**Kick-off: under-ride lifting AGV with slotted top fixture and floor stand**

Integrators of assembly lines want a low driverless vehicle that drives under a rack, lifts it, carries it and turns it. They bolt their own tooling on top. We plan 2,000 a year, at a works cost of €9,000 including the stand.

**Load**
- 500 kg on the fixture, with its centre up to 900 mm above the floor and 100 mm off the middle.
- Racks are 1,200 mm square. Their undersides are 430 mm above the floor, and their legs leave 1,100 mm clear both ways.
- Raise a rack at least 30 mm off the floor within 4 s. The vehicle must be able to turn on the spot beneath it.
- Turn the load a quarter turn against the vehicle within 4 s.

**Fixture**
- Customers' tooling uses M8 slot nuts in pairs of 10 mm slots, 50 mm apart and at least 500 mm long. The pairs' centre lines are 610 mm apart.

**Driving**
- 1.2 m/s loaded, on dry indoor concrete with ramps up to 5%.
- 48 V supply and an 8 h shift on one charge, at fifteen 60 m trips an hour, half of them loaded.
- It follows code labels on the floor. Customers who leave the fixture off also want codes under the racks read.
- People walk in the same aisles, so ISO 3691-4 applies.

**Handling and service**
- At most 190 kg without load, for the customers' 200 kg service lifts.
- Fuses and controls must be reachable with the fixture on.

**Floor stand**
- One goes with each vehicle. It stands close behind the loading point, where no rack is carried.
- It holds 500 N on the middle of its top, 450 to 550 mm above the floor.
- The vehicle's top must be able to turn there without touching it.

Choice of processes and suppliers is open.

## Design

## What the racks fix

The fixture's top must pass under 430 mm and lift the rack by 30. With a 60 mm stroke it must therefore start between 400 and 430. I put it at 405: 25 mm to the rack, then 35 mm of lift.

The rack's legs limit the turning circle to 1,100 mm. A body 650 wide and 955 long over its bumpers, with 120 mm corners, sweeps 1,006.

The lift raises 500 kg and about 50 kg of its own parts, or 5.4 kN. Driving, the total is about 670 kg.

## Main choices

| Question | Taken | Alternative | Why it loses |
|---|---|---|---|
| Six wheels on a ramp | Two frames, hinged 75 mm behind the axle | Rigid frame | At the foot of a 5% ramp the drive wheels hang 7 mm clear (263 × 0.05 × 307/570) |
| Lift | One hollow ball screw, 140 across, bore 100 | Scissor | At 10° its actuator needs 5.4/tan 10° = 31 kN, and it fills the middle |
| Wheel motors | Lengthwise, on right-angle reducers | In line with the axle | 145 mm of motor behind a 60 mm reducer reaches x = 65; the lift gear fills 127 |
| Load plate | Aluminium, 8 mm | Steel, 8 mm | 19 kg more, nearly all the margin to 190 kg |
| Top covers | Vacuum formed on one tool | Injection moulded | Two large two-sided tools; the router makes the differences between the covers more cheaply |

## Keeping the drive wheels loaded

A 5% ramp needs 3.8° of the hinge going forwards, 2.9° from the front frame and 0.9° from the rear, and 4.0° in reverse. It has 5° each way.

The lift base must not lock this hinge. Its front end pivots on the front frame, and its rear end hangs on two links from the rear frame. The links lean 30° aft, so their pull ties the frames together below the hinge and presses both ends down. Counting the payload alone, vertical links would unload the front castors once it sat 88 mm aft. Leaning links move that to 207 mm. Driving forwards, the drive wheels carry 33 to 35% of the payload anywhere within 100 mm fore or aft. In reverse the castors swing round, and the share runs from 22% with the payload aft to 39% with it ahead.

## Lifting and turning separately

The screw turns on a crossed roller bearing sunk into the 30 mm base. The nut lifts a 12 mm yoke, which slides on four 20 mm rods. The turntable, with a second bearing of the same size, rides on the yoke with its own motor, so turning doesn't change the height. Both drives use the same pinion.

| Axis | Needed | Available |
|---|---|---|
| Each wheel | Slope 329 + rolling 131 + 0.5 m/s² 335 = 795 N; × 0.09/2 = 36 N·m | 2.4 × 20 × 0.85 = 41 N·m; 150 rpm, 1.41 m/s |
| Lift | 5.4 kN | 1.27 × 50 × 0.85 = 54 N·m, or 15 kN on a 20 mm lead at 90%; rated 12 kN, 20 mm/s |
| Turntable | 125 kg·m² × 0.39 rad/s² = 49 N·m, plus friction | Rated 200 N·m, 60°/s |

At 200 N·m the turntable's pinion loads its shaft with 1.4 kN, of 3 kN allowed. The lifted load turns the lift motor back with 0.34 N·m, against the 1.3 N·m or so usual for the brake of a 400 W motor. The ball nut takes the load's tilt, about 1.0 kN·m in an emergency stop. I estimate that as 34 of its 60 kN, still to be tested.

## The fixture

Two slotted 100 × 100 rails stand 610 mm apart on 35 mm spacers, which bring the top to 405. The plate is wider than the body because the rails are. With the load 100 mm to one side, one rail carries 3.3 kN, 115 mm outside the plate's round support. Between the plate's holes that gives 49 MPa over the full width, and about 130 MPa if only the middle half shares the load. The alloy yields at about 240. An emergency stop with the rails across the way puts 4.0 kN on one rail, or about 160 MPa. Fatigue at the holes' edges has to be worked out before release; if it governs, the plate must be thicker.

## Seeing codes and people

Two cameras stand on a fixed post inside the screw, one looking down and one up. No wire crosses the turntable. The fixture's centre plate covers the upper one; it serves vehicles with the bare plate.

Safety scanners look ahead and behind, and soft safety edges wrap both ends. Stop buttons, edges and scanners cut the drives and set the spring brakes.

## Pieces at 2,000 a year

| Pieces | Material | Process | What it asks of the shape |
|---|---|---|---|
| Frames | S235, 3 to 15 mm | Laser, fold, weld | Tenons locate lugs and front cheeks; shims and 0.2 mm of pin play absorb weld scatter |
| Lift base, yoke | 6061-T6 | Cut from plate, milled | Flat faces, straight bores |
| Gears, pinions | 42CrMo4 | Turned, hobbed | Teeth open at both ends |
| Wheels | C45 hub, polyurethane (TPU) tread | Turned; moulded on | Grooves and holes in the rim lock the tread |
| Guards, trays, bands, skirts | 5052-H32, 1.5 to 3 mm | Laser, fold or roll | One thickness each |
| Covers | ABS, 3 mm sheet | Vacuum formed, routed | Leaning walls, one outer shape |
| Fascias, hood, rear panel, arches | ABS | Injection moulded | Draft, no slides |
| Load plate; rails | 6061-T6; 6063-T6 | Laser; extruded, sawn | Flat; constant section |
| Stand | 6061-T6 | Sawn or laser cut, welded | Standard sections |

Gearmotors, ball screw, bearings, castors, 48 V 25 Ah battery, drivers and sensors are bought.

## Cables over moving joints

The main power cables run along the left side and most signals along the right, with slack at the hinge. The turntable's cables hang in an upward bow between yoke and frame, bent no tighter than 7.5 diameters. The cameras' cables leave through a covered groove under the lift base.

## Building and reaching it

The frames are welded and pinned, then take castors, drives and wheels. The lift is built upside down on a bench and lowered in as a unit. Trays, sensor faces, skirts, bands, electronics, battery and fixture follow, and the covers go on last. They are split across the middle, so each slides off endways with the fixture on. The battery comes out only with the fixture off.

## The stand

One leg on a foot plate carries a spine, two bars and a portal. With 500 N on the middle, the spine sees 250 N × 230 mm, or 12 MPa; welded 6061-T6 yields at about 110.

## Check against the brief

The model that follows still has the scanners in the middle. No vehicle may be released until that is put right as the table says.

| Target | Verdict |
|---|---|
| 500 kg | Lift force met: 5.4 kN of 12 kN. Load plate (fatigue) and ball nut (tilt) still open |
| Centre 900 high, 100 off | To be tested, by emergency stops with the load at 900. Braking at 1.6 m/s² would shift the load's action 140 mm, to 240 ahead; I estimate the rear castors lift beyond 230, and the hinge folds to its stop. The spring brakes therefore give 36 N·m at each wheel: 36 × 2/0.09 = 800 N, with 131 N of rolling 1.4 m/s² on 670 kg, shifts it 121 mm, to 221. The 230 must first be worked out from weighed parts; if it proves too low, the front pivots must move forward, and the links with them, so that the drive wheels keep their load. Down a ramp a stop from 1.41 m/s then takes 1.62 m with all delays, so the front scanner's field is 1.9 m long. Where only the safety edges guard, the controller allows 0.07 m/s, so that 1 mm to switch, 3.5 of delay and 3.5 to brake down a ramp take 8 of their 10 mm of give |
| Rack at 430, raised 30 in 4 s | Met: 405 mm, raised 35, about 3 s |
| Turn between legs, 1,100 | To be checked: 1,006 mm as drawn, but the corners reshaped for the scanners will sweep more |
| Quarter turn in 4 s | Met: peak 45°/s |
| Slots | Met: 10 mm wide for M8, 50 apart, 592 mm long, pairs at 610 |
| 1.2 m/s | Met: 1.41 m/s |
| 5% ramp | To be tested: hinge and torque suffice, but 795 N on about 2 kN of wheel load needs friction of 0.40, and so do the spring brakes' 800 N downhill, which leave 0.7 m/s² there without counting on rolling (braking at 1.6 m/s² would need over 0.6); reversing with the load aft leaves less wheel load, about 1.5 kN, on which the brakes need 800/1,500 = 0.53. If the grip is lower, pivots and links must move to load the wheels more |
| 48 V | Met |
| 8 h | To be tested: 1,200 Wh allows 150 W on average; the 24 V converter alone can draw 192 W. Rolling takes 450 m × (131 + 33) N an hour, or 21 W at the wheels. The 24 V units' average draw has to be added up, and the battery enlarged if the total passes 150 W |
| Codes on floor and racks | Met, the racks' only without fixture |
| 190 kg | Met on estimate: budget 160 kg, sum of parts about 168 kg; to be weighed |
| ISO 3691-4 | Missed as drawn. The sides have no sensors. The front scanner covers the body's full width only from 350 mm ahead, and the corner sensors that fill in have no safety rating. Two safety scanners at opposite corners, each seeing 270°, must replace the two in the middle, with fields as wide as the carried rack, and as its 1,697 mm circle when it turns. That reshapes the body's corners, and how they see past the rack's legs has to be worked out |
| Fuses and controls reachable | Met, but tight: with the lift down, a hand reaches the fuse block through 63 mm between side band and load plate |
| Stand: 500 N, 450 to 550 mm | Met on the middle, at 501 mm. A load on its end would tip a loose stand, so four M10 floor anchors come in the box, and every stand must be bolted down before use: 500 N on the end, 172 mm outside the foot, pulls two anchors with 500 × 172/179 = 480 N together |
| Stand clear of the turning top | Met by 200 mm: 180 for a leg and 20 for parking errors, at the price of a wider gap between the two tops. A gap of 15 mm would clear the top too, but it would be a pinch point and need accurate parking |
| €9,000 | Not costed; parts and assembly must be priced before release. The shared forming tool, pinion and bearing size serve it |

design.py (build123d, millimetres) builds the pieces and their assembly, and ends with product, the parts list, where each made piece names the folder of its shop programs. Part 1 of 5:

FILE: design.py
"""Under-ride lifting AGV, 500 kg, with an aluminium top fixture and a floor stand behind it. The nose points to -y, the left side to +x."""

import functools
import math

from build123d import *


# Plan of the body: straight sides, round corners and bowed ends
HALF, NOSE, CORNER = 325, 462, 120
BOW = 20  # degrees that each half of a bowed end turns
LAND = 4  # straight between bow and corner, where the rolls change radius

# Metric screws: pitch, clearance hole, key of a cap head, key of a low head, cap head, button head
PITCH = {3: 0.5, 4: 0.7, 5: 0.8, 6: 1, 8: 1.25}
CLEAR = {3: 3.4, 4: 4.5, 5: 5.5, 6: 6.6, 8: 9}
CAP_KEY = {3: 2.5, 4: 3, 5: 4, 6: 5, 8: 6}
LOW_KEY = {3: 2, 4: 2.5, 5: 3, 6: 4, 8: 5}
CAP_HEAD = {3: 5.5, 4: 7, 5: 8.5, 6: 10, 8: 13}
BUTTON_HEAD = {3: 5.7, 4: 7.6, 5: 9.5, 6: 10.5, 8: 14}
SUNK_HEAD = 2.24  # ISO 10642 head, in diameters
CLINCH = {4: (5.4, 7.9), 5: (6.4, 8.7)}  # self-clinching nuts: shank, body
SLIP = 0.04  # taken off a shaft or pilot for a running or locating fit
PIN_PLAY = 0.2  # taken off a pin between the weldments: the jig holds their bores in line to that
LEAD_IN, EDGE_BREAK = 0.5, 0.5
DRILL_POINT = 0.3  # in diameters
MOULD_WALL, ROOT_R = 3, 1

UP = (Align.CENTER, Align.CENTER, Align.MIN)
DOWN = (Align.CENTER, Align.CENTER, Align.MAX)
BOTH = (1, -1)

# Drive wheels
AXLE_Z = 90
TYRE_W, TYRE_T = 40, 8
WHEEL_X = 300  # the face that bears on the reducer's flange
WHEEL_IN, WHEEL_OUT = -13, 27  # the rim's sides, from that face
RIM_R, RIM_T, WEB_T = AXLE_Z - TYRE_T, 6, 12
REGISTER_D = 50  # H7, on the reducer's output flange
WHEEL_BOLTS = (66, 6, 0)  # circle, count, first angle
WHEEL_COVER_SCREWS = (68, 2, 90)
WHEEL_COVER_R, WHEEL_DISH_R, WHEEL_BOSS_R, WHEEL_COVER_T, WHEEL_DISH = 80, 66, 47, 5, 2.5
WHEEL_COVER_SEAT, WHEEL_COVER_BACK = 22, WHEEL_OUT + 0.2  # of the two screw heads; of the rim
REFLECTOR, REFLECTOR_X, REFLECTOR_SINK = (38, 24, 3), 26, 1.5
HUB_PROFILE = [(REGISTER_D / 2, 0, LEAD_IN), (RIM_R - RIM_T, 0, 2), (RIM_R - RIM_T, WHEEL_IN, 1), (RIM_R, WHEEL_IN), (RIM_R, WHEEL_OUT),
               (RIM_R - RIM_T, WHEEL_OUT, 1), (RIM_R - RIM_T, WEB_T, 2), (REGISTER_D / 2, WEB_T, LEAD_IN)]
RIM_GROOVE, RIM_GROOVE_Z, RIM_KEYS = (6, 2), 12, (8, 5, 4)  # the tread locks into two grooves and a ring of holes (diameter, depth, count)
TREAD_Z = WHEEL_IN + TYRE_W / 2

# Wheel arch, measured outward from the cheek
ARCH_R, ARCH_BORE_R, ARCH_DRAFT, ARCH_CROWN_R = 120, 94, 1.2, 103
ARCH_BACK, ARCH_EDGE, ARCH_FACE = 48.5, 51, 56  # the rear band swings 1.5 behind the flange
ARCH_LIP_R, ARCH_SCREW_R, ARCH_SCREWS = 75, 84, (0, 60, 120, 180)  # behind the wheel
ARCH_NOTCH = (19, 17, 6)  # clears the hinge pin's head
ARCH_END_DRAFT = 3.5  # its two lower ends rise by this toward the cheek
ARCH_CUT_R = 108  # the skirt and the band end behind the arch's flange

# Skirt and bumper
SKIRT_INSET, SKIRT_T, SKIRT_Z = 2.5, 3, (20, 74)
SKIRT_SCREWS_Y, SKIRT_SCREW_Z, SKIRT_HOLE_D = (178, 256), 46, 20
SKIRT_BOSS_D, SKIRT_BOSS_L, SKIRT_BOSS_SINK = 26, 41.5, 9.5
SKIRT_BOSS_PROFILE = [(4.5, 0), (SKIRT_BOSS_D / 2, 0), (SKIRT_BOSS_D / 2, SKIRT_BOSS_L), (9, SKIRT_BOSS_L),
                      (9, SKIRT_BOSS_L - SKIRT_BOSS_SINK), (4.5, SKIRT_BOSS_L - SKIRT_BOSS_SINK)]
BUMPER_Z, BUMPER_H, BUMPER_T, BUMPER_SHOULDER = 35, 30, 18, (12.5, 7)
FRONT_BUMPER_END, REAR_BUMPER_END = 340, 390  # from the axle
RIBBON_H, RIBBON_T, RIBBON_SHORT = 14, 4, 8  # ribbon switch in the bumper's back
BUMPER_WALL, BUMPER_RIB_GAP = 2, 1  # a hollow profile, whose rib presses the ribbon and then buckles

# Orange band
BAND_T, BAND_Z = 2, (67, 199)
BAND_NOTCH, BAND_NOTCH_R = [(0, 182), (-124, 182), (-138, 199), (-138, 210), (0, 210)], 6  # beside the arch, in y and z
FACE_Z, FACE_GIRTH, FACE_LEAN = 110, 309, 4  # its window for the sensor face: sill, half width, lean of the sides
CORNER_EYE_GIRTH, CORNER_EYE_Z, CORNER_EYE = 278, 91, (24, 27)
PAD, PAD_Y, PAD_Z, PAD_PITCH = (70, 20, 6), 175, 155, 40  # welded inside the band

# Top cover: rows of z, half width, nose and corner radius
COVER_T, COVER_SPARE = 2.5, 0.05  # formed from 3 mm sheet, which stays a little thicker on the deck
COVER_SIDE = [(180, 322.5, 459.5, 117.5), (206, 321.2, 458.2, 116.2), (224, 313, 430, 95)]
COVER_SIDE_IN = [(180, 320, 457, 115), (204.8, 318.8, 455.8, 113.8), (221.5, 311.4, 429.3, 94.2)]
COVER_TROUGH = [(218, 299, 412, 81), (224, 305, 418, 87)]
COVER_TROUGH_IN = [(215.5, 300.1, 413.1, 82.1), (221.5, 306.1, 419.1, 88.1)]
COVER_DECK = [(218, 283, 363, 118), (230.5, 275, 355, 110)]
COVER_DECK_IN = [(215.5, 281.6, 361.6, 116.6), (228, 273.6, 353.6, 108.6)]
COVER_ROUND, COVER_RIDGE = 8, 5.5
SEAM = 10  # between the two covers; the hinge closes it by 8
COVER_OPENING_R, COVER_KEYHOLE = 163, (80, 216)
COVER_WHEEL_CUT = (50, 196)  # hidden behind the arch: length, height
COVER_LAP = (145, 194)  # from that far from the axle its edge lies just behind the band's, so it comes off with the lift down
CUP_Y, CUP_Z, CUP_HOLE_D = 106, 196, 19
CUP_PROFILE = [(2.75, 0), (9, 0), (9, 5.4), (13, 5.4), (13, 7, 0.6), (7.5, 7, 0.5), (7.5, 2), (2.75, 2)]
CUP_CAP_PROFILE = [(0, 0), (6.3, 0), (6.3, -4), (7.58, -4, LEAD_IN), (7.58, 0), (10, 0), (10, 1, 0.6), (0, 1)]  # hides the screw
CUP_CAP_TAB = (17, 8, 1)  # to pull it by: reach, width, thickness

# Sensor face: two fascias and the hood, all moulded. Girths run along the skin from the nose, insets inward from it.
# A moulding is drawn on the plane that touches the skin at its girth, with y up from the floor; depths run inward from that plane, against the pull.
FASCIA_INSET, FASCIA_FOOT, FASCIA_TOP, FASCIA_GIRTH, FASCIA_END, FASCIA_GAP = 2.5, 101.5, 204, 146, 320, 0.5
RECESS_Z, RECESS_HALF, RECESS_R, RECESS_DRAFT, BLEND = (114, 198), 152, 8, 4, 1.5
LEFT_FLOOR = [(-90, 25), (0, 19), (139, 33)]  # the recesses' floors, outward along the plane and deep: a bow on the left,
RIGHT_FLOOR = [(-90, 25), (57, 25), (63, 33), (139, 33)]  # and flats for the lamp and the stop button on the right
RECESS_BEVEL = (155, 20)  # the floor rises toward this point at the outer end
FOOT_W, FOOT_T, FOOT_TOE, FOOT_RISE = 16, 3, 7, 3.5  # a foot stands on its toe and rises toward the skin by so many degrees
GUSSET_T, GUSSET_H, GUSSET_GAP, GUSSET_LEAN, RIB_DRAFT = 2.5, 50, 9, 4, 0.6
FASCIA_FEET, STOP_FOOT = [(-25, 42), (157, 60)], (68, 54)  # their screws, outward and deep
HOOD_HALF, HOOD_DEPTH, HOOD_DRAFT, HOOD_ROUND = 85, 36, 3, 2  # its face is bowed, flush with the band
HOOD_BACK_Y = HOOD_DEPTH - NOSE
HOOD_BROW_Z, HOOD_TOP_Z, HOOD_BROW_R = 207, 225, 60
HOOD_MOUTH, HOOD_THROAT, HOOD_THROAT_DEPTH, HOOD_Z, HOOD_BEVEL = (140, 77), (88, 64), 77, 161.5, 1.5
HOOD_RIB_Z, HOOD_RIB_D, HOOD_RIB_START = (154, 158), 2, 0.15  # along each side of the funnel, from that share of its depth
HOOD_SILL = (104, 11, 125.5)  # a step across its floor: length, depth, height
HOOD_PIP_GIRTH, HOOD_PIP_Z, HOOD_PIP_D = 75, (151, 161), 4
HOOD_FEET, HOOD_GUSSET_H, HOOD_WINDOW = [(i * 65, 62) for i in BOTH], 12, (40, 187)  # the scanner's window in the throat: width, top
LAMP_Z, LAMP, LAMP_FRONT, LAMP_BACK = 157, (102, 68), 7, RIGHT_FLOOR[0][1]
LAMP_RIM, LAMP_WALL, LAMP_LEDGE, LAMP_TAPER, PANE_T = 3, 2, 5, 10, 2
LAMP_RIB, LAMP_RIBS = (50, 0.8), (0.15, 0.35, 0.55)  # steps on the reflector's floor: length and height; shares of its depth
LAMP_BOARD, LAMP_SCREWS, LAMP_PLUG_HOLE_D = (100, 68, 1.6), (45, 29), 16
STOP_AT = (-92, 163, RIGHT_FLOOR[-1][1])  # along the plane, high and deep
SONAR_AT, SONAR_POCKET, SONAR_POCKET_R = (46, 134, 30), (33, 31), 6
BOSS_D, TAPPING_HOLE = 6, (1.15, 9)  # radius and depth for a 2.9 screw
EYE_BODY, EYE_INSET, EYE_SCREWS = (26, 29, 26), 3, (21, 23)  # corner sensor behind each small window

PANEL_GIRTH, PANEL_WINDOW_GIRTH, PANEL_RECESS_HALF, PANEL_Z, PANEL_DEPTH = 146, 139, 136, 157, 20
PANEL_STOP_AT, PANEL_SWITCH_X, PANEL_SWITCH_Z = (-106, PANEL_Z, 34), -57, (181, 133, PANEL_Z)
PANEL_FLOOR = [(-150, PANEL_STOP_AT[2]), (-80, PANEL_STOP_AT[2]), (-76, PANEL_DEPTH), (150, PANEL_DEPTH)]
PANEL_FEET = [(130, 46), (-133, 54), (-78, 54)]
CHARGE_FLANGE, CHARGE_CUTOUT, CHARGE_SCREW_X = (76, 50), (50, 36), 32
DISPLAY_X, DISPLAY_WINDOW, DISPLAY_SCREWS, DISPLAY_BACK = 85, (66, 44), (38, 20), 31

# Load plate and fixture
PLATE, PLATE_R, PLATE_TOP = (716, 770, 8), 110, 270
PLATE_HOLES, PLATE_HOLE_D, PLATE_OPENING_D = (522, 8, 22.5), 100, 140
PLATE_SCREWS = (200, 8, 0)
EDGE_SCREW = (-215, 375)  # M6, at the rear edge
PLATE_DOWELS, DOWEL_D = [(96, -12), (-96, 10)], 6  # under the centre plate's blocks
CENTRE_PLATE, CENTRE_BLOCK, CENTRE_SCREW_X = (208, 96, 3), (16, 32, 20), 96
RAIL, RAIL_L, RAIL_X, RAIL_CAP_T = 100, 592, 305, 4
SLOT_X, SLOT_LIP, RAIL_CORE_D = 25, 4.5, 15
T_SLOT = [(5, 50), (5, 45.5), (10, 45.5), (10, 41.5), (5, 36.5)]  # slot 10, for M8 slot nuts
RAIL_VOID = [(47, 12), (40, 12), (36, 15), (21, 15), (15, 21), (15, 36), (12, 40), (12, 47)]
RAIL_CORNER_VOID = (42.5, 9)  # place and size
RAIL_CAP_CRUSH = 0.3  # by which the ribs on the pegs stand over the core holes
SPACER, SPACER_Y = (96, 50, 35), (-252, 0, 252)

# Floor stand, behind the vehicle and clear of the turning load plate. Its sizes run from the middle of its foot plate.
STAND_AT = (-48, 1001)  # 200 from the turning load plate: room for a leg, and for parking errors
STAND_FOOT, STAND_FOOT_HOLES = (350, 200, 6), [(146, 79, 12), (162, 90, 6)]  # in each corner, for a floor anchor and a pin
BAR, BAR_X, BAR_TOP, BAR_Y = (365, 100, 15), -118, 262, 271
BAR_HOLES = [(-156, 18), (19, 8), (163, 9)]  # along the bar, diameter
CHANNEL, CHANNEL_T = (80, 40), 4
PORTAL_L, PORTAL_TOP = 552, 436
TOP_TUBE, TOP_TUBE_L, TUBE_T = 65, 544, 3
CROSS_TUBE, CROSS_TUBE_L = (80, 25), BAR[0] - TUBE_T  # one under each bar; a plate closes its left end
SPINE_L, LEG, VENT_D = 2 * BAR_Y - CROSS_TUBE[0], 70, 5  # a tube between the cross tubes, on one leg
LEG_L = BAR_TOP - BAR[2] - CROSS_TUBE[1] - STAND_FOOT[2]
VENT_AT = 20  # from the end of each closed tube

# Two welded frames and their hinge
FLOOR_Z, FLOOR_T, FLOOR_INSET = 20, 4, 7
FLOOR_TOP = FLOOR_Z + FLOOR_T
FLOOR_SPLIT, WHEEL_BAY_Y = (48, 62), 125
FLOOR_WINDOW, FLOOR_WINDOW_R = [(180, -65), (180, 72), (238, 135), (238, 172)], 8  # the camera looks through it, and the lift base dips into it over a crest
TENON, MORTISE_PLAY = (24, 3.5), 0.3  # cheeks and lugs stand in slots of the floors
CHEEK_TENONS, HINGE_LUG_TENONS, PIVOT_LUG_TENONS = (-330, -150, 20), (95, 190), (-182,)
CHEEK_X, CHEEK_T = 270, 8
TRAY_Z, TRAY_T = 95, 3
TRAY_TOP = TRAY_Z + TRAY_T
CASTOR_X, CASTOR_Y, CASTOR_H, CASTOR_R, CASTOR_TRAIL = 120, 285, 84, 32.5, 22
CASTOR_BOLTS, CASTOR_PLATE, CASTOR_WELL_D = (40, 28), (100, 76, 5), 128
BRIDGE_T, BRIDGE_HALF = 5, 73
BRIDGE_TOP = CASTOR_H + BRIDGE_T
BRIDGE_NEAR, BRIDGE_FAR = CASTOR_Y - BRIDGE_HALF, CASTOR_Y + BRIDGE_HALF
POST_X, POST_Y, TRAY_SCREW_Y, TRAY_PROP_X = 245, 235, 335, 62
TRAY_BOSS = (6, 16, TRAY_Z - BRIDGE_TOP)  # tapped M6
CLIP_Y, CLIP_SCREW_Z = (20, -85), 160
CLIP_W, CLIP_T, CLIP_LINER, CLIP_LEGS = 12, 0.8, 1.5, 1.8  # rubber-lined P-clips, M5
CLIP, LOOP_CLIP = (20, 15.5, 8, 299), (12, 13.5, 6, 289)  # bore, place of the screw, the liner's tail and its wrap in degrees
CLIP_AXIS, LOOP_CLIP_AXIS = (clip[0] / 2 + CLIP_LINER + CLIP_T for clip in (CLIP, LOOP_CLIP))
LOOP_START, LOOP_POST, LOOP_POST_L = (205, 108), (-103, 150), 30  # the carriage's cables hang free from the yoke (x, y) to a post on the cheek (y, z)
LOOP_RUN, LOOP_BOW = 26, 28  # they leave each hold straight and bow upward between: slack for the lift and the hinge together
FIXED_BEND, FLEX_BEND = 3.3, 7.5  # a cable's bend radius in diameters, where it lies still and where it hangs free
# The foot of a 5% ramp takes 4 degrees of the hinge, and a 10 mm step 3. It lies close behind the axle, and high, so that the covers' seam stays narrow.
HINGE_Y, HINGE_Z, HINGE_D, HINGE_ANGLE = 75, 135, 25, 5
STOP_PIN_D, STOP_PIN_L, STOP_PIN_ARM, STOP_PIN_ANGLE = 12, 26, 80, -75
STOP_SLOT_W = 12.6  # the slot's round ends bed the pin
HINGE_LUG_X, HINGE_LUG_T, HINGE_EYE_R = 251, 15, 24
HINGE_SHIM = (25, 35, 2)  # DIN 988; 0 to 4 thick, as the two weldments need
# The links lean aft, so that the loaded lift base ties the frames together below their hinge and presses both ends onto the floor.
PIVOT_Y, PIVOT_Z, PIVOT_D = -170, 45, 16
LINK_Y, LINK_L, LINK_LEAN, LINK_T, LINK_W, LINK_SPACER_T = 160, 70, 30, 12, 30, 5
LINK_TOP = (LINK_Y + LINK_L * math.sin(math.radians(LINK_LEAN)), PIVOT_Z + LINK_L * math.cos(math.radians(LINK_LEAN)))
BUSH_GAP, LINK_FLOAT = 1.5, 3  # a bush's flange and its end play; the same where a link floats on the lift base
PIVOT_LUG_X, PIVOT_LUG_T = 151.5, 15
LINK_X = HINGE_LUG_X - LINK_SPACER_T - BUSH_GAP - LINK_T
BLOCK, BLOCK_X, BLOCK_T, BLOCK_TOP = (40, 50), 135, 15, 80  # a pivot block: its width and height, the inner face and thickness of its eye, its top
BLOCK_L, BLOCK_SCREW_Y = PIVOT_LUG_X + PIVOT_LUG_T - BLOCK_X, (PIVOT_Y + 10, PIVOT_Y - 10)
SEAT_Y, SEAT_Z, SEAT_R, SEAT_THREAD = (PIVOT_Y - BLOCK[0] / 2, PIVOT_Y + BLOCK[0] / 2), 62, 6, 20  # milled seat of a pivot block on its lug
TRUNNION_X, TRUNNION_SINK, TRUNNION_OUT, TRUNNION_HOLE_L = (BLOCK_X - BUSH_GAP, LINK_X - LINK_FLOAT), 22, 17, 28
TRUNNION_PROFILE = [(0, -TRUNNION_SINK), ((PIVOT_D + 0.04) / 2, -TRUNNION_SINK, 1), ((PIVOT_D + 0.04) / 2, 0), ((PIVOT_D - PIN_PLAY) / 2, 0.4),
                    ((PIVOT_D - PIN_PLAY) / 2, TRUNNION_OUT, 1), (0, TRUNNION_OUT)]
DRIVE_PILOT_D, DRIVE_BOLTS = 90, (110, 6, 0)
FRONT_CHEEK = [(-BRIDGE_FAR, FLOOR_TOP), (80, FLOOR_TOP), (122, 48), (122, 80), (100, 155), (55, 172), (-100, 172), (-200, TRAY_Z), (-BRIDGE_FAR, TRAY_Z)]
REAR_CHEEK = [(148, FLOOR_TOP), (BRIDGE_FAR, FLOOR_TOP), (BRIDGE_FAR, TRAY_Z), (BRIDGE_NEAR, TRAY_Z), (148, 62)]
HINGE_LUG = [(69, FLOOR_TOP), (BRIDGE_NEAR, FLOOR_TOP), (BRIDGE_NEAR, 78), (210, 124), (198, 135), (80, 154), (69, 130)]
HINGE_LUG_WINDOW = (142, 80, 64)
PIVOT_LUG = [(-BRIDGE_NEAR, FLOOR_TOP), (SEAT_Y[1], FLOOR_TOP), (SEAT_Y[1], SEAT_Z), (SEAT_Y[0] - SEAT_R, SEAT_Z), (SEAT_Y[0] - SEAT_R, TRAY_Z - 1),
             (-250, TRAY_Z - 1), (-250, BRIDGE_TOP), (-BRIDGE_NEAR - 5, BRIDGE_TOP), (-BRIDGE_NEAR, BRIDGE_TOP - 5)]  # its finger ties it to the bridge's deck
END_PLAY, DRAW_BORE_D = 0.8, 8.5  # under a circlip, for the weldments' scatter; through each pin, for the M8 bolt that draws it in or out
PIVOT_GRIP = HINGE_LUG_T + LINK_SPACER_T + BUSH_GAP + LINK_T + END_PLAY
HINGE_GRIP = CHEEK_X + CHEEK_T - HINGE_LUG_X + HINGE_SHIM[2] + END_PLAY
PIVOT_CLIP = (15.2, 1.1, 1, 3.7, 2.2, 3.3, 3.4, 1.7)  # DIN 471 16 x 1: groove, its width, thickness, lug, back, gap, lug's width, plier hole
HINGE_CLIP = (23.9, 1.3, 1.2, 4.4, 3, 4.2, 4, 2)  # DIN 471 25 x 1.2
PIN_HEAD, PIN_END = 4, 4.3

# Bought gearmotors: square, lengths of motor, brake and encoder
DRIVE_SERVO, LIFT_SERVO = (80, 85, 35, 25), (60, 80, 34, 26)
DRIVE_MOTOR_X, DRIVE_MOTOR_Y = 214, -60
SERVO_PLUG_BACK, SERVO_PLUG_H = 12, 14
REDUCER_PILOT_D, REDUCER_BOLTS, REDUCER_SHAFT_D, REDUCER_SHAFT = 50, (70, 4, 45), 16, (5, 35)
LIFT_REDUCER_L, TURN_REDUCER_L, REDUCER_INPUT = 31, 98, 55  # from the output face to the motor's axis; from the output axis to the motor

# Lift and turntable, from the base plate up
STROKE, OVERTRAVEL = 60, 2
BASE_Z, BASE_T, BASE_WEB = 30, 30, 15  # a thick plate, with the bearing sunk into it
BASE_TOP, BEARING_Z = BASE_Z + BASE_T, BASE_Z + BASE_WEB
BASE_OUTLINE = [(TRUNNION_X[0], -196), (TRUNNION_X[0], -114), (170, -94), (170, 74), (TRUNNION_X[1], LINK_Y - 20), (TRUNNION_X[1], LINK_Y + 20)]
BASE_CORNER = (3, 12)  # outside and inside
BASE_BORE_D, BASE_RELIEF, CABLE_GROOVE = 90, (82, 124, 1.5), (14, 5)
GROOVE_COVER, GROOVE_COVER_X = (124, 44, 1.5), -107  # it shuts the cameras' cables into their groove
GROOVE_SCREWS, GROOVE_THREAD = [(x, j * 14) for x in (-95, -158) for j in BOTH], 8
BEARING_D, BEARING_OD, BEARING_H, BEARING_PITCH, BEARING_SINK = 115, 240, 28, 178, 8.6  # crossed roller bearing 115 x 240 x 28
INNER_BOLTS, OUTER_BOLTS = (139, 12, 15), (217, 12, 7.5)
MODULE, BACKLASH, PINION_TEETH, LIFT_TEETH, RING_TEETH = 2, 0.1, 25, 125, 150
LIFT_PINION_Y, TURN_PINION_Y = -MODULE * (PINION_TEETH + LIFT_TEETH) / 2, MODULE * (PINION_TEETH + RING_TEETH) / 2
LIFT_DRIVE_TURN = -7 * 360 / LIFT_TEETH  # seven teeth to the right, so that the lift's motor lies between the wheel motors and under the guard
PINION_HUB, PINION_L, PINION_WASHER = 11, 32, (22, 4)
KEY_W, KEY_L, KEY_SINK, KEYWAY_TO = 5, 25, 3, 10.3  # DIN 6885 A 5 x 5 x 25
PINION_PROFILE = [(8.01, 0, LEAD_IN), (15, 0, LEAD_IN), (15, PINION_HUB), (27, PINION_HUB, LEAD_IN), (27, PINION_L, LEAD_IN), (8.01, PINION_L, LEAD_IN)]
SCREW_D, SCREW_BORE_D, SCREW_L, SCREW_LEAD, SCREW_BOLTS = 140, 100, 124, 20, (120, 6, 0)
LIFT_GEAR_Z, SCREW_SEAT, LIFT_GEAR_TOP = BEARING_Z + BEARING_H, 10, 17
LIFT_GEAR_PROFILE = [(45, 1, LEAD_IN), (96, 1), (96, 0), (BEARING_OD / 2, 0), (BEARING_OD / 2, -3, LEAD_IN), (127, -3, LEAD_IN), (127, LIFT_GEAR_TOP, LEAD_IN),
                     (99, LIFT_GEAR_TOP, LEAD_IN), (99, 11.5), (SCREW_D / 2 + 0.02, 11.5, 0.3), (SCREW_D / 2 + 0.02, SCREW_SEAT), (45, SCREW_SEAT, LEAD_IN)]
NUT_D, NUT_L, NUT_FLANGE_D, NUT_FLANGE_T, NUT_PILOT_D, NUT_BOLTS = 176, 54, 210, 12, 164, (192, 8, 22.5)
YOKE_Z, YOKE_T = 143, 12
YOKE_TOP = YOKE_Z + YOKE_T
ROD_X, ROD_Y, ROD_D, ROD_SINK, ROD_PRESS = 150, 80, 20, 24, 0.04
GUIDE_BUSH = (ROD_D + 0.1, 23, 20)  # wrapped bush, ISO 3547, as pressed in; one in each end of a sleeve
SLEEVE_D, SLEEVE_PILOT, SLEEVE_FLANGE_D, SLEEVE_FLANGE_T, SLEEVE_BOLTS = 32, 6, 54, 8, (43, 4, 45)
SLEEVE_L = YOKE_Z - OVERTRAVEL - BASE_TOP  # its ends are the lift's hard stops
SLEEVE_PROFILE = [(GUIDE_BUSH[1] / 2, -SLEEVE_PILOT, LEAD_IN), ((SLEEVE_D - SLIP) / 2, -SLEEVE_PILOT, LEAD_IN), ((SLEEVE_D - SLIP) / 2, 0), (SLEEVE_FLANGE_D / 2, 0),
                  (SLEEVE_FLANGE_D / 2, SLEEVE_FLANGE_T), (SLEEVE_D / 2, SLEEVE_FLANGE_T), (SLEEVE_D / 2, SLEEVE_L, LEAD_IN), (GUIDE_BUSH[1] / 2, SLEEVE_L, LEAD_IN)]
ROD_TOP = YOKE_Z + SLEEVE_PILOT + STROKE + OVERTRAVEL
ROD_L = ROD_TOP - BASE_TOP + ROD_SINK
ROD_PROFILE = [(0, 0), (ROD_D / 2, 0, 1), (ROD_D / 2, ROD_L, 1), (0, ROD_L)]
ROD_THREAD, ROD_CAP, ROD_ACCESS_D = 18, (28, 6), 20  # the caps' screws are reached through the adapter
YOKE_EDGE, YOKE_SLOT, YOKE_EAR = 28, 33, (64, 34)
YOKE_STEP_R, YOKE_STEP_L, YOKE_STEP_DEPTH, YOKE_STEP_CORNER = COVER_OPENING_R - 3, 120, 4, 11  # at the foot of a ramp the rear cover's edge dips into the raised yoke's flanks
SLEW_Z, ADAPTER_Z, ADAPTER_T, ADAPTER_R, COLLAR_H = 222, 250, 12, 190, 7
COLUMN_H, COLUMN_FLANGE_T = SLEW_Z - YOKE_TOP, 16
COLUMN_PROFILE = [(79.5, -3), (NUT_PILOT_D / 2 - 0.07, -3, LEAD_IN), (NUT_PILOT_D / 2 - 0.07, 0), (105, 0, LEAD_IN), (105, COLUMN_FLANGE_T, 1),
                  (85, COLUMN_FLANGE_T, 1), (85, COLUMN_H, 2), ((BEARING_D - SLIP) / 2, COLUMN_H), ((BEARING_D - SLIP) / 2, COLUMN_H + 4, LEAD_IN),
                  (52, COLUMN_H + 4, LEAD_IN), (52, COLUMN_H - 10, LEAD_IN), (79.5, COLUMN_H - 10)]
ADAPTER_PROFILE = [(PLATE_OPENING_D / 2, 1, LEAD_IN), (94, 1), (94, 0), (BEARING_OD / 2, 0), (BEARING_OD / 2, -COLLAR_H, LEAD_IN), (143, -COLLAR_H, LEAD_IN),
                   (143, 0), (ADAPTER_R, 0, 1), (ADAPTER_R, ADAPTER_T, LEAD_IN), (PLATE_OPENING_D / 2, ADAPTER_T, LEAD_IN)]
RING_T, RING_BOLTS, FLAG = 19, (266, 8, 22.5), (133, 8, 16, 10)  # home flag: radius, diameter, length, depth in the gear
RING_Z = ADAPTER_Z - COLLAR_H - RING_T
RING_PROFILE = [(BEARING_OD / 2, 0, LEAD_IN), (152, 0, LEAD_IN), (152, RING_T, LEAD_IN), (BEARING_OD / 2, RING_T, LEAD_IN)]
BRACKET, BRACKET_T, BRACKET_LEG, BRACKET_SCREWS = (140, 60, 62), 10, 20, (60, 18)
LIFT_BRACKET_H, PINION_RECESS = 42, (56, 6)  # the lift's pinion has its teeth next to the reducer
LIFT_DECK_W = 82  # the deck takes the gearmotor's turned bolt circle; the legs stay narrow, clear of the lift gear
BRACKET_DOWEL_L, BRACKET_DOWEL_IN = 20, 8
GUARD_R, GUARD_T, GUARD_Z, GUARD_NECK_Y = 153.5, 1.5, (160, 246), 139  # its lower edge stays under the deck at full stroke
GUARD_TAB, GUARD_SCREW_Z, GUARD_SCREW_Y = (8.6, 11), 206, 11
GUARD_NOTCH, GUARD_NOTCH_Z = (-126, -41), 167  # over the lift's gearmotor: angles, height; this edge stays under the deck too
GUARD_BACK = TURN_PINION_Y + BRACKET[1] / 2 + 2 * GUARD_T
LID_Y, LID_FOOT_Z, LID_HOLE_D = 154, 198, 25  # the guard's lid reaches in under the adapter; the pinion's washer turns in its hole
LID_RELIEF = (62, 148, 2)  # the guard is lower under the lid's bends: from x, from y, depth
PILOT_T, PILOT_CABLE_HOLE, POST_SCREWS = 8, (-33, 0, 18), [(38, 10), (38, -10)]  # the cables' hole is open to the bore, which passes their plugs
PILOT_PROFILE = [(26, -4, LEAD_IN), ((BASE_BORE_D - SLIP) / 2, -4, LEAD_IN), ((BASE_BORE_D - SLIP) / 2, 0), ((BEARING_D - SLIP) / 2, 0),
                 ((BEARING_D - SLIP) / 2, PILOT_T, 1), (26, PILOT_T, LEAD_IN)]
PILOT_SCREWS = (103, 2, 90)
CAMERA, CAMERA_Z, CAMERA_POST_TOP, SHEET_T = (36, 40), (120, 195), 215, 3
CAMERA_PLUG, CAMERA_PLUG_Y = (15, 24), 7
SENSOR_X, SENSOR_BRACKET_Y, SENSOR_SCREWS_Y = -125, 124, (150, 166)
SENSOR_Z = (YOKE_Z + YOKE_T / 2, YOKE_Z + YOKE_T / 2 + STROKE)
SENSOR_L, SENSOR_GAP, SENSOR_EDGE = 80, 2, 10  # the bracket ends level with the upper sensor's nuts, clear of the rear cover
HOME_LEAD_Y = ROD_Y + SLEEVE_D / 2 + 4  # the home sensor's lead is tied round its sleeve, and rises between that and the lift sensors

# Trays, drawn as for the front end
TRAY_INSET, WING_X, TRAY_FLAT_X = 8, 317, 308
WING = [(-295, TRAY_Z), (-BRIDGE_NEAR, TRAY_Z), (-BRIDGE_NEAR, 118), (-135, 138), (-94, 180), (-94, 205), (-120, 205), (-150, 176), (-250, 176), (-295, 130)]
POST_L = 130
GROMMET_HOLE_D, GROMMET_BORE_D, GROMMET_D, GROMMET_LIP, GROMMET_INSET = 12, 8, 16, 2, 30

# Safety scanners, drawn as for the front end. The front one stands behind the hood's throat; the rear one looks through a slot in the band
SCANNER, SCANNER_HEAD, SCANNER_BEAM = (80, 42), (56, 44), 61  # width and height of base and head; height of the scan plane
SCANNER_SCREWS, SCANNER_THREAD = [(i * 20, j * 20) for i in BOTH for j in BOTH], 8
SCANNER_PLUG, SCANNER_PLUG_AT, SCANNER_LEAD_X = (12, 8), (30, 33), 63  # M12 socket on each side: diameter and length; y and z; where its lead rises
SCANNER_Y, SCANNER_Z, REAR_SCANNER_Y, SCANNER_PLAY = -360, TRAY_TOP, -413, 1
SCAN_SLOT, SCAN_SLOT_GIRTH = 18, 190

# Bought units on the trays: middle, size of the case, and the axis along which its two ears lie
FRONT_UNITS = {
    "Computer": ((0, -268), (150, 96, 48), "x"),
    "Safety controller": ((112, -368), (70, 44, 70), "x"),
    "Converter": ((-122, -364), (90, 44, 32), "x"),
    "Fuse block": ((286, -268), (28, 64, 34), "y"),
    "Sounder": ((-288, -268), (34, 34, 24), "y"),
}
DRIVER, DRIVER_X, DRIVER_Y = (30, 90, 52), (109, 145, 181, 217), -272
REAR_UNITS = {
    "Contactor": ((286, 262), (42, 42, 56), "y"),
    "Main fuse": ((186, 402), (50, 24, 24), "x"),
    "Precharge module": ((247, 285), (24, 40, 30), "y"),
    "Brake release unit": ((-286, 275), (42, 70, 60), "y"),
}
EAR, EAR_T = 7, 3
BOARD, BOARD_AT, BOARD_SCREWS, BOARD_LIFT = (130, 90, 1.6), (-165, -268), (60, 40), 7
BOARD_PLUGS = {"supply": (44, -36), "computer": (22, -36), "safety": (4, -36), "drivers": (-14, -36), "lamp": (-30, -36), "sounder": (-46, -36),
               "lift down": (-45, 37), "lift up": (-30, 37), "home": (-15, 37), "serial": (45, 37)}
LAMP_PLUG = (0, 21)
BATTERY, BATTERY_Y, MAT_T = (400, 142, 120), 294, 3
STRAP_Y, STRAP_W, STRAP_T, STRAP_SCREW_X = (262, 310), 24, 2, 220
STRAP_PAD, STRAP_PAD_X, STRAP_GAP = (30, STRAP_W, 6), 180, 4  # foam, drawn free; strap and battery squeeze it by a third
BATTERY_STOP = (200, 24, 3)


# ---------------------------------------------------------------- shared sketches and features


def polar(r, angle):
    return r * math.cos(math.radians(angle)), r * math.sin(math.radians(angle))


def bolt_circle(d, count, start=0):
    return [polar(d / 2, start + 360 * k / count) for k in range(count)]


def corners(x, y):
    return [(i * x, j * y) for i in BOTH for j in BOTH]


def mirrored(points):
    """A closed outline from its half on the +x side."""
    return [*points, *((-x, y) for x, y in reversed(points))]


def polygon(points, mode=Mode.ADD):
    points = list(points)
    area = sum(a[0] * b[1] - b[0] * a[1] for a, b in zip(points, points[1:] + points[:1]))
    return Polygon(*(points if area > 0 else points[::-1]), align=None, mode=mode)


def chamfered(profile):
    """The corners of a turned profile; a corner (r, z, c) has a chamfer c."""
    points = []
    for k, (r, z, *c) in enumerate(profile):
        if not c:
            points.append((r, z))
        for other in (profile[k - 1], profile[(k + 1) % len(profile)]) if c else ():
            share = c[0] / math.dist((r, z), other[:2])
            points.append((r + (other[0] - r) * share, z + (other[1] - z) * share))
    return points


def section(profile):
    """Half the section of a turned piece, to revolve about z."""
    with BuildSketch(Plane.XZ) as half:
        polygon(chamfered(profile))
    return half.sketch


def turned_solid(profile):
    with BuildPart() as solid:
        revolve(section(profile), Axis.Z)
    return solid.part


def underside(z=0):
    """A face that looks down; x stays and y turns round."""
    return Plane((0, 0, z), x_dir=(1, 0, 0), z_dir=(0, 0, -1))


def tap_drill(d):
    return round(d - PITCH[d] + 0.01, 1)


def tapped(d, depth):
    """A blind tapped hole, drilled three pitches deeper than its thread."""
    CounterBoreHole(tap_drill(d) / 2, d / 2, depth, depth + 3 * PITCH[d])


def countersunk(d, depth=None):
    CounterSinkHole(CLEAR[d] / 2, SUNK_HEAD * d / 2, depth, 90)


def bent_strip(path, thickness):
    """The section of a sheet folded along path, its middle line, with an inner radius of one thickness."""
    with BuildSketch(Plane.XZ) as strip:
        with BuildLine():
            FilletPolyline(*path, radius=1.5 * thickness)
        trace(line_width=thickness)
    return strip.sketch


def bow_radius(half=HALF, corner=CORNER):
    return corner + (half - corner - polar(LAND, BOW)[0]) / polar(1, BOW)[1]


@functools.cache
def outline(inset=0, half=HALF, nose=NOSE, corner=CORNER, z=0):
    """The plan of the body at height z, set in from the skin by inset."""
    half, nose, corner = half - inset, nose - inset, corner - inset
    bow, (cos, sin) = bow_radius(half, corner), polar(1, BOW)
    ax, ay = bow * sin, nose - bow * (1 - cos)
    bx, by = ax + LAND * cos, ay - LAND * sin
    side = by - corner * cos
    with BuildSketch(Plane.XY.offset(z)) as plan:
        with BuildLine():
            for j in BOTH:
                ThreePointArc((-ax, j * ay), (0, j * nose), (ax, j * ay))
                Line((j * half, -side), (j * half, side))
                for i in BOTH:
                    Line((i * ax, j * ay), (i * bx, j * by))
                    RadiusArc((i * bx, j * by), (i * half, j * side), i * j * corner)
        make_face()
    return plan.sketch


@functools.cache
def wrap(outer, inner, z):
    """The front half of the strip of plan between two insets."""
    with BuildSketch(Plane.XY.offset(z)) as strip:
        add(outline(outer))
        add(outline(inner), mode=Mode.SUBTRACT)
        Rectangle(3 * HALF, 2 * NOSE, align=(Align.CENTER, Align.MAX), mode=Mode.INTERSECT)
    return strip.sketch


def on_skin(girth, z, inset=0):
    """The plane that touches the front end at girth from the nose (toward +x): x runs along it, y up and z outward."""
    bow, way = bow_radius(), math.copysign(1, girth)
    turn, radius, centre = abs(girth) / bow, bow, Vector(0, bow - NOSE)
    if turn > math.radians(BOW):
        cos, sin = polar(1, BOW)
        turn = math.radians(BOW) + (abs(girth) - bow * math.radians(BOW) - LAND) / CORNER
        radius, centre = CORNER, Vector(way * (HALF - CORNER), bow - NOSE - (bow - CORNER) * cos + LAND * sin)
    out = Vector(way * math.sin(turn), -math.cos(turn))
    return Plane(centre + out * (radius - inset) + Vector(0, 0, z), x_dir=(-out.Y, out.X, 0), z_dir=out)


def sector(outer, inner, z, start, end):
    """The part of a wrap between two girths."""
    stops = [start + (end - start) * k / 6 for k in range(7)]
    fan = [on_skin(g, 0, -40).origin for g in stops] + [on_skin(g, 0, 70).origin for g in stops[::-1]]
    with BuildSketch(Plane.XY.offset(z)) as strip:
        add(wrap(outer, inner, 0))
        polygon([(p.X, p.Y) for p in fan], mode=Mode.INTERSECT)
    return strip.sketch


def plan_point(girth, inset):
    return tuple(on_skin(girth, 0, inset).origin)[:2]


# ---------------------------------------------------------------- wheels


def rim_keys():
    """The grooves and holes in the rim, which the tread fills."""
    (w, sink), (d, depth, count) = RIM_GROOVE, RIM_KEYS
    with BuildPart() as keys:
        with BuildSketch(Plane.XZ), Locations((RIM_R, TREAD_Z)), GridLocations(0, 2 * RIM_GROOVE_Z, 1, 2):
            Rectangle(2 * sink, w)
        revolve(axis=Axis.Z)
        with Locations(*[Plane((x, y, TREAD_Z), z_dir=(x, y, 0)) for x, y in bolt_circle(2 * RIM_R, count)]):
            add(turned_solid([(0, 1), (d / 2, 1), (d / 2, -depth), (0, -depth - DRILL_POINT * d)]))
    return keys.part


def make_wheel_hub():
    with BuildPart() as hub:
        revolve(section(HUB_PROFILE), Axis.Z)
        add(rim_keys(), mode=Mode.SUBTRACT)
        with Locations(*bolt_circle(*WHEEL_BOLTS)):
            Hole(CLEAR[8] / 2)
        with Locations(*bolt_circle(*WHEEL_COVER_SCREWS)):
            Hole(2)  # M4
    return hub.part


def make_tyre():
    with BuildPart() as tyre:
        with BuildSketch(Plane.XY.offset(WHEEL_IN)):
            Circle(AXLE_Z)
            Circle(RIM_R, mode=Mode.SUBTRACT)
        extrude(amount=TYRE_W)
        fillet(tyre.edges().filter_by(GeomType.CIRCLE).group_by(SortBy.RADIUS)[-1], 3)
        add(rim_keys())
    return tyre.part


def make_wheel_cover():
    face, rim = WHEEL_OUT + WHEEL_COVER_T, WHEEL_COVER_BACK
    back = face - MOULD_WALL
    with BuildPart() as cover:
        revolve(section([(WHEEL_COVER_R - MOULD_WALL, rim), (WHEEL_COVER_R, rim), (WHEEL_COVER_R - 0.2, face), (WHEEL_DISH_R, face),
                         (WHEEL_DISH_R - 2, face - WHEEL_DISH), (WHEEL_BOSS_R + 1, face - WHEEL_DISH), (WHEEL_BOSS_R, face), (0, face), (0, back),
                         (WHEEL_BOSS_R - 3, back), (WHEEL_BOSS_R - 0.5, back - WHEEL_DISH), (WHEEL_DISH_R - 0.5, back - WHEEL_DISH),
                         (WHEEL_DISH_R + 2, back), (WHEEL_COVER_R - MOULD_WALL - 1, back)]), Axis.Z)
        fillet(cover.edges().filter_by(GeomType.CIRCLE).group_by(SortBy.RADIUS)[-2], 3.5)
        with Locations(*bolt_circle(*WHEEL_BOLTS)[1:]):  # collars over the wheel bolts
            add(turned_solid([(0, 21), (7.4, 21), (7.8, back), (0, back)]))
            add(turned_solid([(0, 21), (5.7, 21), (6, face), (0, face)]), mode=Mode.SUBTRACT)
        with Locations(*bolt_circle(*WHEEL_COVER_SCREWS)):
            add(turned_solid([(0, WEB_T), (4.2, WEB_T), (4.4, WHEEL_COVER_SEAT - 3), (5.5, WHEEL_COVER_SEAT - 1), (5.8, back), (0, back)]))
            add(turned_solid([(0, WEB_T), (CLEAR[4] / 2, WEB_T), (2.4, WHEEL_COVER_SEAT), (3.8, WHEEL_COVER_SEAT), (4, face), (0, face)]), mode=Mode.SUBTRACT)
        with BuildSketch(Plane.XY.offset(face)), Locations((REFLECTOR_X, 0)):
            RectangleRounded(REFLECTOR[0] + 0.6, REFLECTOR[1] + 0.6, 9.3)
        extrude(amount=-REFLECTOR_SINK, taper=2, mode=Mode.SUBTRACT)
    return cover.part


def make_reflector():
    with BuildPart() as reflector:
        with BuildSketch():
            RectangleRounded(*REFLECTOR[:2], 9)
        extrude(amount=REFLECTOR[2])
    return reflector.part


def make_wheel_arch():
    """Trim ring and mudguard in one: x runs along the body, y up."""
    root, under = ARCH_BORE_R - ARCH_DRAFT, ARCH_FACE - MOULD_WALL
    with BuildPart() as arch:
        revolve(section([(ARCH_LIP_R, 0), (root + MOULD_WALL, 0, 1.5), (ARCH_BORE_R + MOULD_WALL, under, 1), (ARCH_CROWN_R, under),
                         (ARCH_R - 2, ARCH_BACK), (ARCH_R, ARCH_BACK), (ARCH_R - 0.1, ARCH_EDGE), (ARCH_CROWN_R, ARCH_FACE),
                         (ARCH_BORE_R, ARCH_FACE, 1.5), (root, MOULD_WALL, 1), (ARCH_LIP_R + 0.1, MOULD_WALL)]), Axis.Z)
        split(bisect_by=arch_end())
        with Locations(*arch_screws()):
            Hole(CLEAR[4] / 2)
        with Locations(*[(i * HINGE_Y, HINGE_Z - AXLE_Z) for i in BOTH]):
            Cone(*ARCH_NOTCH, align=UP, mode=Mode.SUBTRACT)
    return arch.part


def arch_end():
    return Plane((0, SKIRT_Z[0] - AXLE_Z, ARCH_FACE), z_dir=(0, ARCH_FACE, ARCH_END_DRAFT))


def arch_screws():
    return [polar(ARCH_SCREW_R, angle) for angle in ARCH_SCREWS]


# ---------------------------------------------------------------- skirts, bands and covers, all drawn as for the front end


def make_skirt():
    with BuildPart() as skirt:
        extrude(wrap(SKIRT_INSET, SKIRT_INSET + SKIRT_T, SKIRT_Z[0]), SKIRT_Z[1] - SKIRT_Z[0])
        with BuildSketch(Plane.YZ):
            with Locations((0, AXLE_Z)):
                Circle(ARCH_CUT_R)
            with Locations(*[(-y, SKIRT_SCREW_Z) for y in SKIRT_SCREWS_Y]):
                Circle(SKIRT_HOLE_D / 2)
        extrude(amount=HALF, both=True, mode=Mode.SUBTRACT)
        with Locations(*[on_skin(i * CORNER_EYE_GIRTH, BUMPER_Z) for i in BOTH]):
            Hole(3, 10)  # for the ribbon switch's lead
    return skirt.part


def make_skirt_boss():
    with BuildPart() as boss:
        revolve(section(SKIRT_BOSS_PROFILE), Axis.Z)
    return boss.part


def bumper_path():
    """The skirt's outer face at the bumper's height, from one side round the nose to the other."""
    return Wire([e for e in outline(SKIRT_INSET, z=BUMPER_Z).edges() if e.center().Y < -NOSE / 2])


def bumper_start():
    return Plane(bumper_path().vertices().sort_by(Axis.X)[-1].center(), x_dir=(1, 0, 0), z_dir=(0, -1, 0))


def make_ribbon_switch(end):
    with BuildPart() as ribbon:
        extrude(wrap(SKIRT_INSET - RIBBON_T, SKIRT_INSET, BUMPER_Z - RIBBON_H / 2), RIBBON_H)
        split(bisect_by=Plane.XZ.offset(end + RIBBON_SHORT))
    return ribbon.part


def make_bumper(end):
    """A hollow safety edge with sealed ends."""
    h, (out, up) = BUMPER_H / 2, BUMPER_SHOULDER
    with BuildSketch() as profile:
        with BuildLine():  # two shoulders and a round nose between them
            for j in BOTH:
                Line((0, j * h), (3, j * h))
                TangentArc((3, j * h), (out, j * up), tangent=(1, 0))
            ThreePointArc((out, up), (BUMPER_T, 0), (out, -up))
            Line((0, h), (0, -h))
        make_face()
    with BuildPart() as chamber:
        with BuildSketch(bumper_start()):
            add(profile.sketch)
            offset(amount=-BUMPER_WALL)
            Rectangle(2 * RIBBON_T, RIBBON_H)
            with Locations((RIBBON_T + BUMPER_RIB_GAP, 0)):
                Rectangle(BUMPER_T, BUMPER_WALL, align=(Align.MIN, Align.CENTER), mode=Mode.SUBTRACT)
        sweep(path=bumper_path())
        split(bisect_by=Plane.XZ.offset(end + RIBBON_SHORT))
    with BuildPart() as bumper:
        sweep(bumper_start() * profile.sketch, path=bumper_path())
        split(bisect_by=Plane.XZ.offset(end))
        add(chamber.part, mode=Mode.SUBTRACT)
    return bumper.part


def band_blank(girth, lean):
    """A band with its wheel cut-outs and a window that reaches girth to each side."""
    high = BAND_Z[1] - FACE_Z
    with BuildPart() as band:
        extrude(wrap(0, BAND_T, BAND_Z[0]), BAND_Z[1] - BAND_Z[0])
        with BuildSketch(Plane.YZ) as cut:
            with Locations((0, AXLE_Z)):
                Circle(ARCH_CUT_R)
            polygon(BAND_NOTCH)
            fillet(cut.vertices().sort_by_distance(BAND_NOTCH[1])[0], BAND_NOTCH_R)
        extrude(amount=HALF + 1, both=True, mode=Mode.SUBTRACT)
        extrude(sector(-2, 5, FACE_Z, 15 - girth, girth - 15), high + 1, mode=Mode.SUBTRACT)
        for i in BOTH:
            with BuildSketch(on_skin(i * girth, FACE_Z, -1)) as side:
                polygon([(-i * 25, 0), (-i * lean, 0), (i * lean, high + 1), (-i * 25, high + 1)])
                fillet(side.vertices().sort_by_distance((0, 0, 0))[0], 4)
            extrude(amount=-10, mode=Mode.SUBTRACT)
    return band.part


def make_front_band():
    with BuildPart() as band:
        add(band_blank(FACE_GIRTH, FACE_LEAN))
        with BuildSketch(*[on_skin(i * CORNER_EYE_GIRTH, CORNER_EYE_Z, -1) for i in BOTH]):
            RectangleRounded(*CORNER_EYE, 2.5)
        extrude(amount=-6, mode=Mode.SUBTRACT)
    return band.part


def make_rear_band():
    with BuildPart() as band:
        add(band_blank(PANEL_WINDOW_GIRTH, FACE_LEAN))
        extrude(sector(-2, 5, FLOOR_TOP + SCANNER_BEAM - SCAN_SLOT / 2, -SCAN_SLOT_GIRTH, SCAN_SLOT_GIRTH), SCAN_SLOT, mode=Mode.SUBTRACT)
    return band.part

def make_band_pad():
    with BuildPart() as pad:
        with BuildSketch():
            RectangleRounded(*PAD[:2], 3)
            with GridLocations(PAD_PITCH, 0, 2, 1):
                Circle(2.5, mode=Mode.SUBTRACT)  # M5
        extrude(amount=PAD[2])
    return pad.part


def cover_body(side, trough, deck, under=0):
    """The whole top as a solid: skirt, shoulder, rim, trough and raised deck. under is its depth below the outer face."""
    shoulder, step = [COVER_ROUND - under] * 2, [COVER_T + under, COVER_RIDGE - under]
    with BuildPart() as body:
        for rows, mode, radii in ((side, Mode.ADD, shoulder), (trough, Mode.SUBTRACT, step), (deck, Mode.ADD, step)):
            loft([outline(0, *row[1:], z=row[0]) for row in rows], ruled=True, mode=mode)
            for (z, *plan), radius in zip(rows[-2:], radii):
                line = outline(0, *plan, z=z).wire()
                fillet([e for e in body.edges() if abs((e @ 0.5).Z - z) < 0.01 and line.distance_to(e @ 0.5) < 0.01], radius)
    return body.part


def cover_room():
    return cover_body(COVER_SIDE_IN, COVER_TROUGH_IN, COVER_DECK_IN, COVER_T)


@functools.cache
def cover_shell():
    """What both covers share: one forming tool, and most of the trimming."""
    with BuildPart() as cover:
        add(cover_body(COVER_SIDE, COVER_TROUGH, COVER_DECK))
        add(cover_room(), mode=Mode.SUBTRACT)
        split(bisect_by=Plane.XZ.offset(SEAM / 2))
        Cylinder(COVER_OPENING_R, PLATE_TOP, align=UP, mode=Mode.SUBTRACT)
        Box(3 * HALF, 2 * COVER_WHEEL_CUT[0], COVER_WHEEL_CUT[1], align=UP, mode=Mode.SUBTRACT)
        with Locations((0, -COVER_LAP[0])):
            Box(3 * HALF, NOSE, COVER_LAP[1], align=(Align.CENTER, Align.MAX, Align.MIN), mode=Mode.SUBTRACT)
        with Locations(*[(i * POST_X, -POST_Y) for i in BOTH]):
            Cylinder(3.5, PLATE_TOP, align=UP, mode=Mode.SUBTRACT)
        with Locations(Plane.YZ), Locations((-CUP_Y, CUP_Z)):
            Cylinder(CUP_HOLE_D / 2, 3 * HALF, mode=Mode.SUBTRACT)
    return cover.part


def make_front_cover():
    with BuildPart() as cover:
        add(cover_shell())
        extrude(sector(0, 10, FASCIA_TOP + 0.5, -FASCIA_END - 1, FASCIA_END + 1), -30, mode=Mode.SUBTRACT)
        with BuildSketch(), Locations((0, HOOD_BACK_Y + 1)):
            RectangleRounded(2 * HOOD_HALF + 2, 60, 3.5, align=(Align.CENTER, Align.MAX))
        extrude(amount=PLATE_TOP, mode=Mode.SUBTRACT)
    return cover.part


def make_rear_cover():
    with BuildPart() as cover:
        add(cover_shell())
        extrude(sector(0, 10, FASCIA_TOP + 0.5, -PANEL_GIRTH - 1, PANEL_GIRTH + 1), -30, mode=Mode.SUBTRACT)
        with BuildSketch():  # the turntable's pinion rises through it
            RectangleRounded(2 * COVER_KEYHOLE[0], COVER_KEYHOLE[1], 8, align=(Align.CENTER, Align.MAX))
        extrude(amount=PLATE_TOP, mode=Mode.SUBTRACT)
    return cover.part


def make_cover_cup():
    with BuildPart() as cup:
        revolve(section(CUP_PROFILE), Axis.Z)
    return cup.part


def make_cup_cap():
    reach, width, thickness = CUP_CAP_TAB
    with BuildPart() as cap:
        revolve(section(CUP_CAP_PROFILE), Axis.Z)
        with BuildSketch(), Locations((reach / 2, 0)):
            SlotOverall(reach, width)
        extrude(amount=thickness)
    return cap.part


# ---------------------------------------------------------------- sensor face and rear panel


PANEL_PLAN = Plane((0, 0, 0), x_dir=(1, 0, 0), z_dir=(0, 1, 0))  # sketches of x and depth
PANEL_SIDE = Plane((0, 0, 0), x_dir=(0, 0, -1), z_dir=(1, 0, 0))  # sketches of depth and height


def on_panel(girth, x=0, z=0, depth=0):
    """A place on the moulding at girth, with z outward."""
    return on_skin(girth, 0).location * Pos(x, z, -depth)


def seen_from(girth, plan, height=PLATE_TOP):
    """A part of the body's plan as a solid, in the coordinates of the moulding at girth."""
    with BuildPart() as solid:
        extrude(on_panel(girth).inverse() * plan, height, dir=(0, 1, 0))
    return solid.part


def drafted(middle, size, radius, start, end, draft=1):
    """A block that has its size at depth start, and narrows toward depth end."""
    with BuildPart() as block:
        with BuildSketch(Plane((*middle, -start), x_dir=(1, 0, 0), z_dir=(0, 0, start - end))) as face:
            Rectangle(*size)
            if radius:
                fillet(face.vertices(), radius)
        extrude(amount=abs(end - start), taper=draft)
    return block.part


def inside_corners(part):
    """The edges at which two faces of a part meet in a sharp hollow."""
    beside = {}
    for face in part.faces():
        for edge in face.edges():
            beside.setdefault(edge, []).append(face.normal_at(edge @ 0.5))
    return [edge for edge, (a, *b) in beside.items() if b and a.get_angle(b[0]) > 30 and part.is_inside(edge @ 0.5 + (a - b[0]) * 0.05)]


def rib(x, width, side):
    """An upright rib with the outline side; it thins with the depth."""
    deep = max(depth for depth, _ in side)
    with BuildPart() as blade:
        with BuildSketch(PANEL_SIDE.offset(x)):
            polygon(side)
        extrude(amount=width, both=True)
        with BuildSketch(PANEL_PLAN), Locations((x, 0)):
            polygon(mirrored([(width / 2, 0), (width / 2 - polar(deep, RIB_DRAFT)[1], deep)]))
        extrude(amount=PLATE_TOP, mode=Mode.INTERSECT)
    return blade.part


def foot_relief(x, depth):
    """The room under a foot, ahead of its toe."""
    reach = depth - FOOT_TOE + 1
    rise = reach * math.tan(math.radians(FOOT_RISE))
    return drafted((x, 0), (1.5 * FOOT_W + 2 * rise, 2 * (TRAY_TOP + rise)), 0, -1, depth - FOOT_TOE, FOOT_RISE)


def panel_foot(girth, x, depth, high=GUSSET_H):
    """A foot with two gussets that reaches inward over the tray; its toe is slotted for M4."""
    top, heel, end, gusset = TRAY_TOP + FOOT_T, depth - FOOT_TOE, depth + FOOT_TOE, depth - GUSSET_GAP
    thinner = polar(end - heel, RIB_DRAFT)[1]
    with BuildPart() as foot:
        add(rib(x, FOOT_W, [(0, TRAY_TOP), (heel, TRAY_TOP), (end, TRAY_TOP + thinner), (end, top - thinner), (heel, top), (0, top + polar(heel, FOOT_RISE)[1])]))
        for i in BOTH:
            add(rib(x + i * (FOOT_W - GUSSET_T) / 2, GUSSET_T, [(0, top), (gusset, top), (gusset - GUSSET_LEAN, top + high), (0, top + high + 1)]))
        fillet(inside_corners(foot.part), ROOT_R)
        add(foot_relief(x, depth), mode=Mode.SUBTRACT)
        add(seen_from(girth, outline(FASCIA_INSET)), mode=Mode.INTERSECT)
        with BuildSketch(PANEL_PLAN), Locations((x, end)):
            SlotCenterToCenter(2 * FOOT_TOE, CLEAR[4], rotation=90)
        extrude(amount=top, mode=Mode.SUBTRACT)
    return foot.part


def panel_frame(girth, start, end):
    """The wall behind the band, between two girths; its upper edge has draft."""
    with BuildPart() as frame:
        add(seen_from(girth, sector(FASCIA_INSET, FASCIA_INSET + MOULD_WALL, FASCIA_FOOT, start, end)))
        split(bisect_by=Plane((0, FASCIA_TOP, -FASCIA_INSET), z_dir=(0, *polar(1, 180 - RIB_DRAFT))))
    return frame.part


def screw_boss(start, end):
    """A boss for a tapping screw, from one depth to another."""
    return turned_solid([(0, -start), (BOSS_D / 2 + polar(end - start, 1)[1], -start), (BOSS_D / 2, -end), (0, -end)])


def recess(floor, half, wall=0, bowed=False):
    """The room before a floor, between sill and lintel; with a wall, its outside. A bowed floor has an arc through its first three points."""
    with BuildSketch(PANEL_PLAN) as plan:
        with BuildLine():
            if bowed:
                ThreePointArc(*floor[:3])
            Polyline(*floor[2 * bowed :], (floor[-1][0], -RECESS_R), (floor[0][0], -RECESS_R), floor[0])
        make_face()
        fillet([v for v in plan.vertices() if any(math.dist((v.X, v.Y), p) < 0.01 for p in floor[1:-1])], MOULD_WALL + BLEND)
        if wall:
            offset(amount=wall, kind=Kind.INTERSECTION)
    size, deep = (2 * (half + wall), RECESS_Z[1] - RECESS_Z[0] + 2 * wall), max(depth for _, depth in floor) + wall + 1
    with BuildPart() as room:
        extrude(plan.sketch, PLATE_TOP, dir=(0, 1, 0))
        add(drafted((0, sum(RECESS_Z) / 2), size, RECESS_R + wall, 0, deep, RECESS_DRAFT), mode=Mode.INTERSECT)
        fillet([e for e in room.edges(Select.NEW) if abs((e @ 0.5).X - floor[0][0]) > 1], BLEND + wall)
    return room.part


def fascia_recess(i, wall=0):
    floor = [*(LEFT_FLOOR if i > 0 else RIGHT_FLOOR), RECESS_BEVEL]
    return recess([(i * x, depth) for x, depth in floor], RECESS_HALF, wall, i > 0)


def fascia_feet(i):
    return [(i * x, depth) for x, depth in FASCIA_FEET + [STOP_FOOT] * (i < 0)]


def fascia_blank(i):
    """The fascia on side i: a frame behind the band, a recess that is open toward the hood's cheek, and feet."""
    girth, plane = i * FASCIA_GIRTH, on_panel(i * FASCIA_GIRTH).inverse()
    with BuildPart() as fascia:
        add(fascia_recess(i, MOULD_WALL))
        add(seen_from(girth, outline(FASCIA_INSET + 1)), mode=Mode.INTERSECT)
        add(panel_frame(girth, 0, i * FASCIA_END))
        fillet(inside_corners(fascia.part), BLEND)
        for foot in fascia_feet(i):
            add(panel_foot(girth, *foot))
        add(fascia_recess(i), mode=Mode.SUBTRACT)
        split(bisect_by=Plane(plane * at(i * (HOOD_HALF + FASCIA_GAP), -NOSE, 0, (i, 0, 0))))
        with Locations(plane * on_skin(i * CORNER_EYE_GIRTH, CORNER_EYE_Z).location):
            Box(EYE_BODY[0] + 2, EYE_BODY[1] + 1, 2 * (FASCIA_INSET + MOULD_WALL + 2), mode=Mode.SUBTRACT)
    return fascia.part


def fascia_roots(part):
    """Where gussets and pockets meet the recess; the outermost gussets, which run out on the slant, are left."""
    return [edge for edge in inside_corners(part) if abs((edge @ 0.5).X) < STOP_FOOT[0] + FOOT_W]
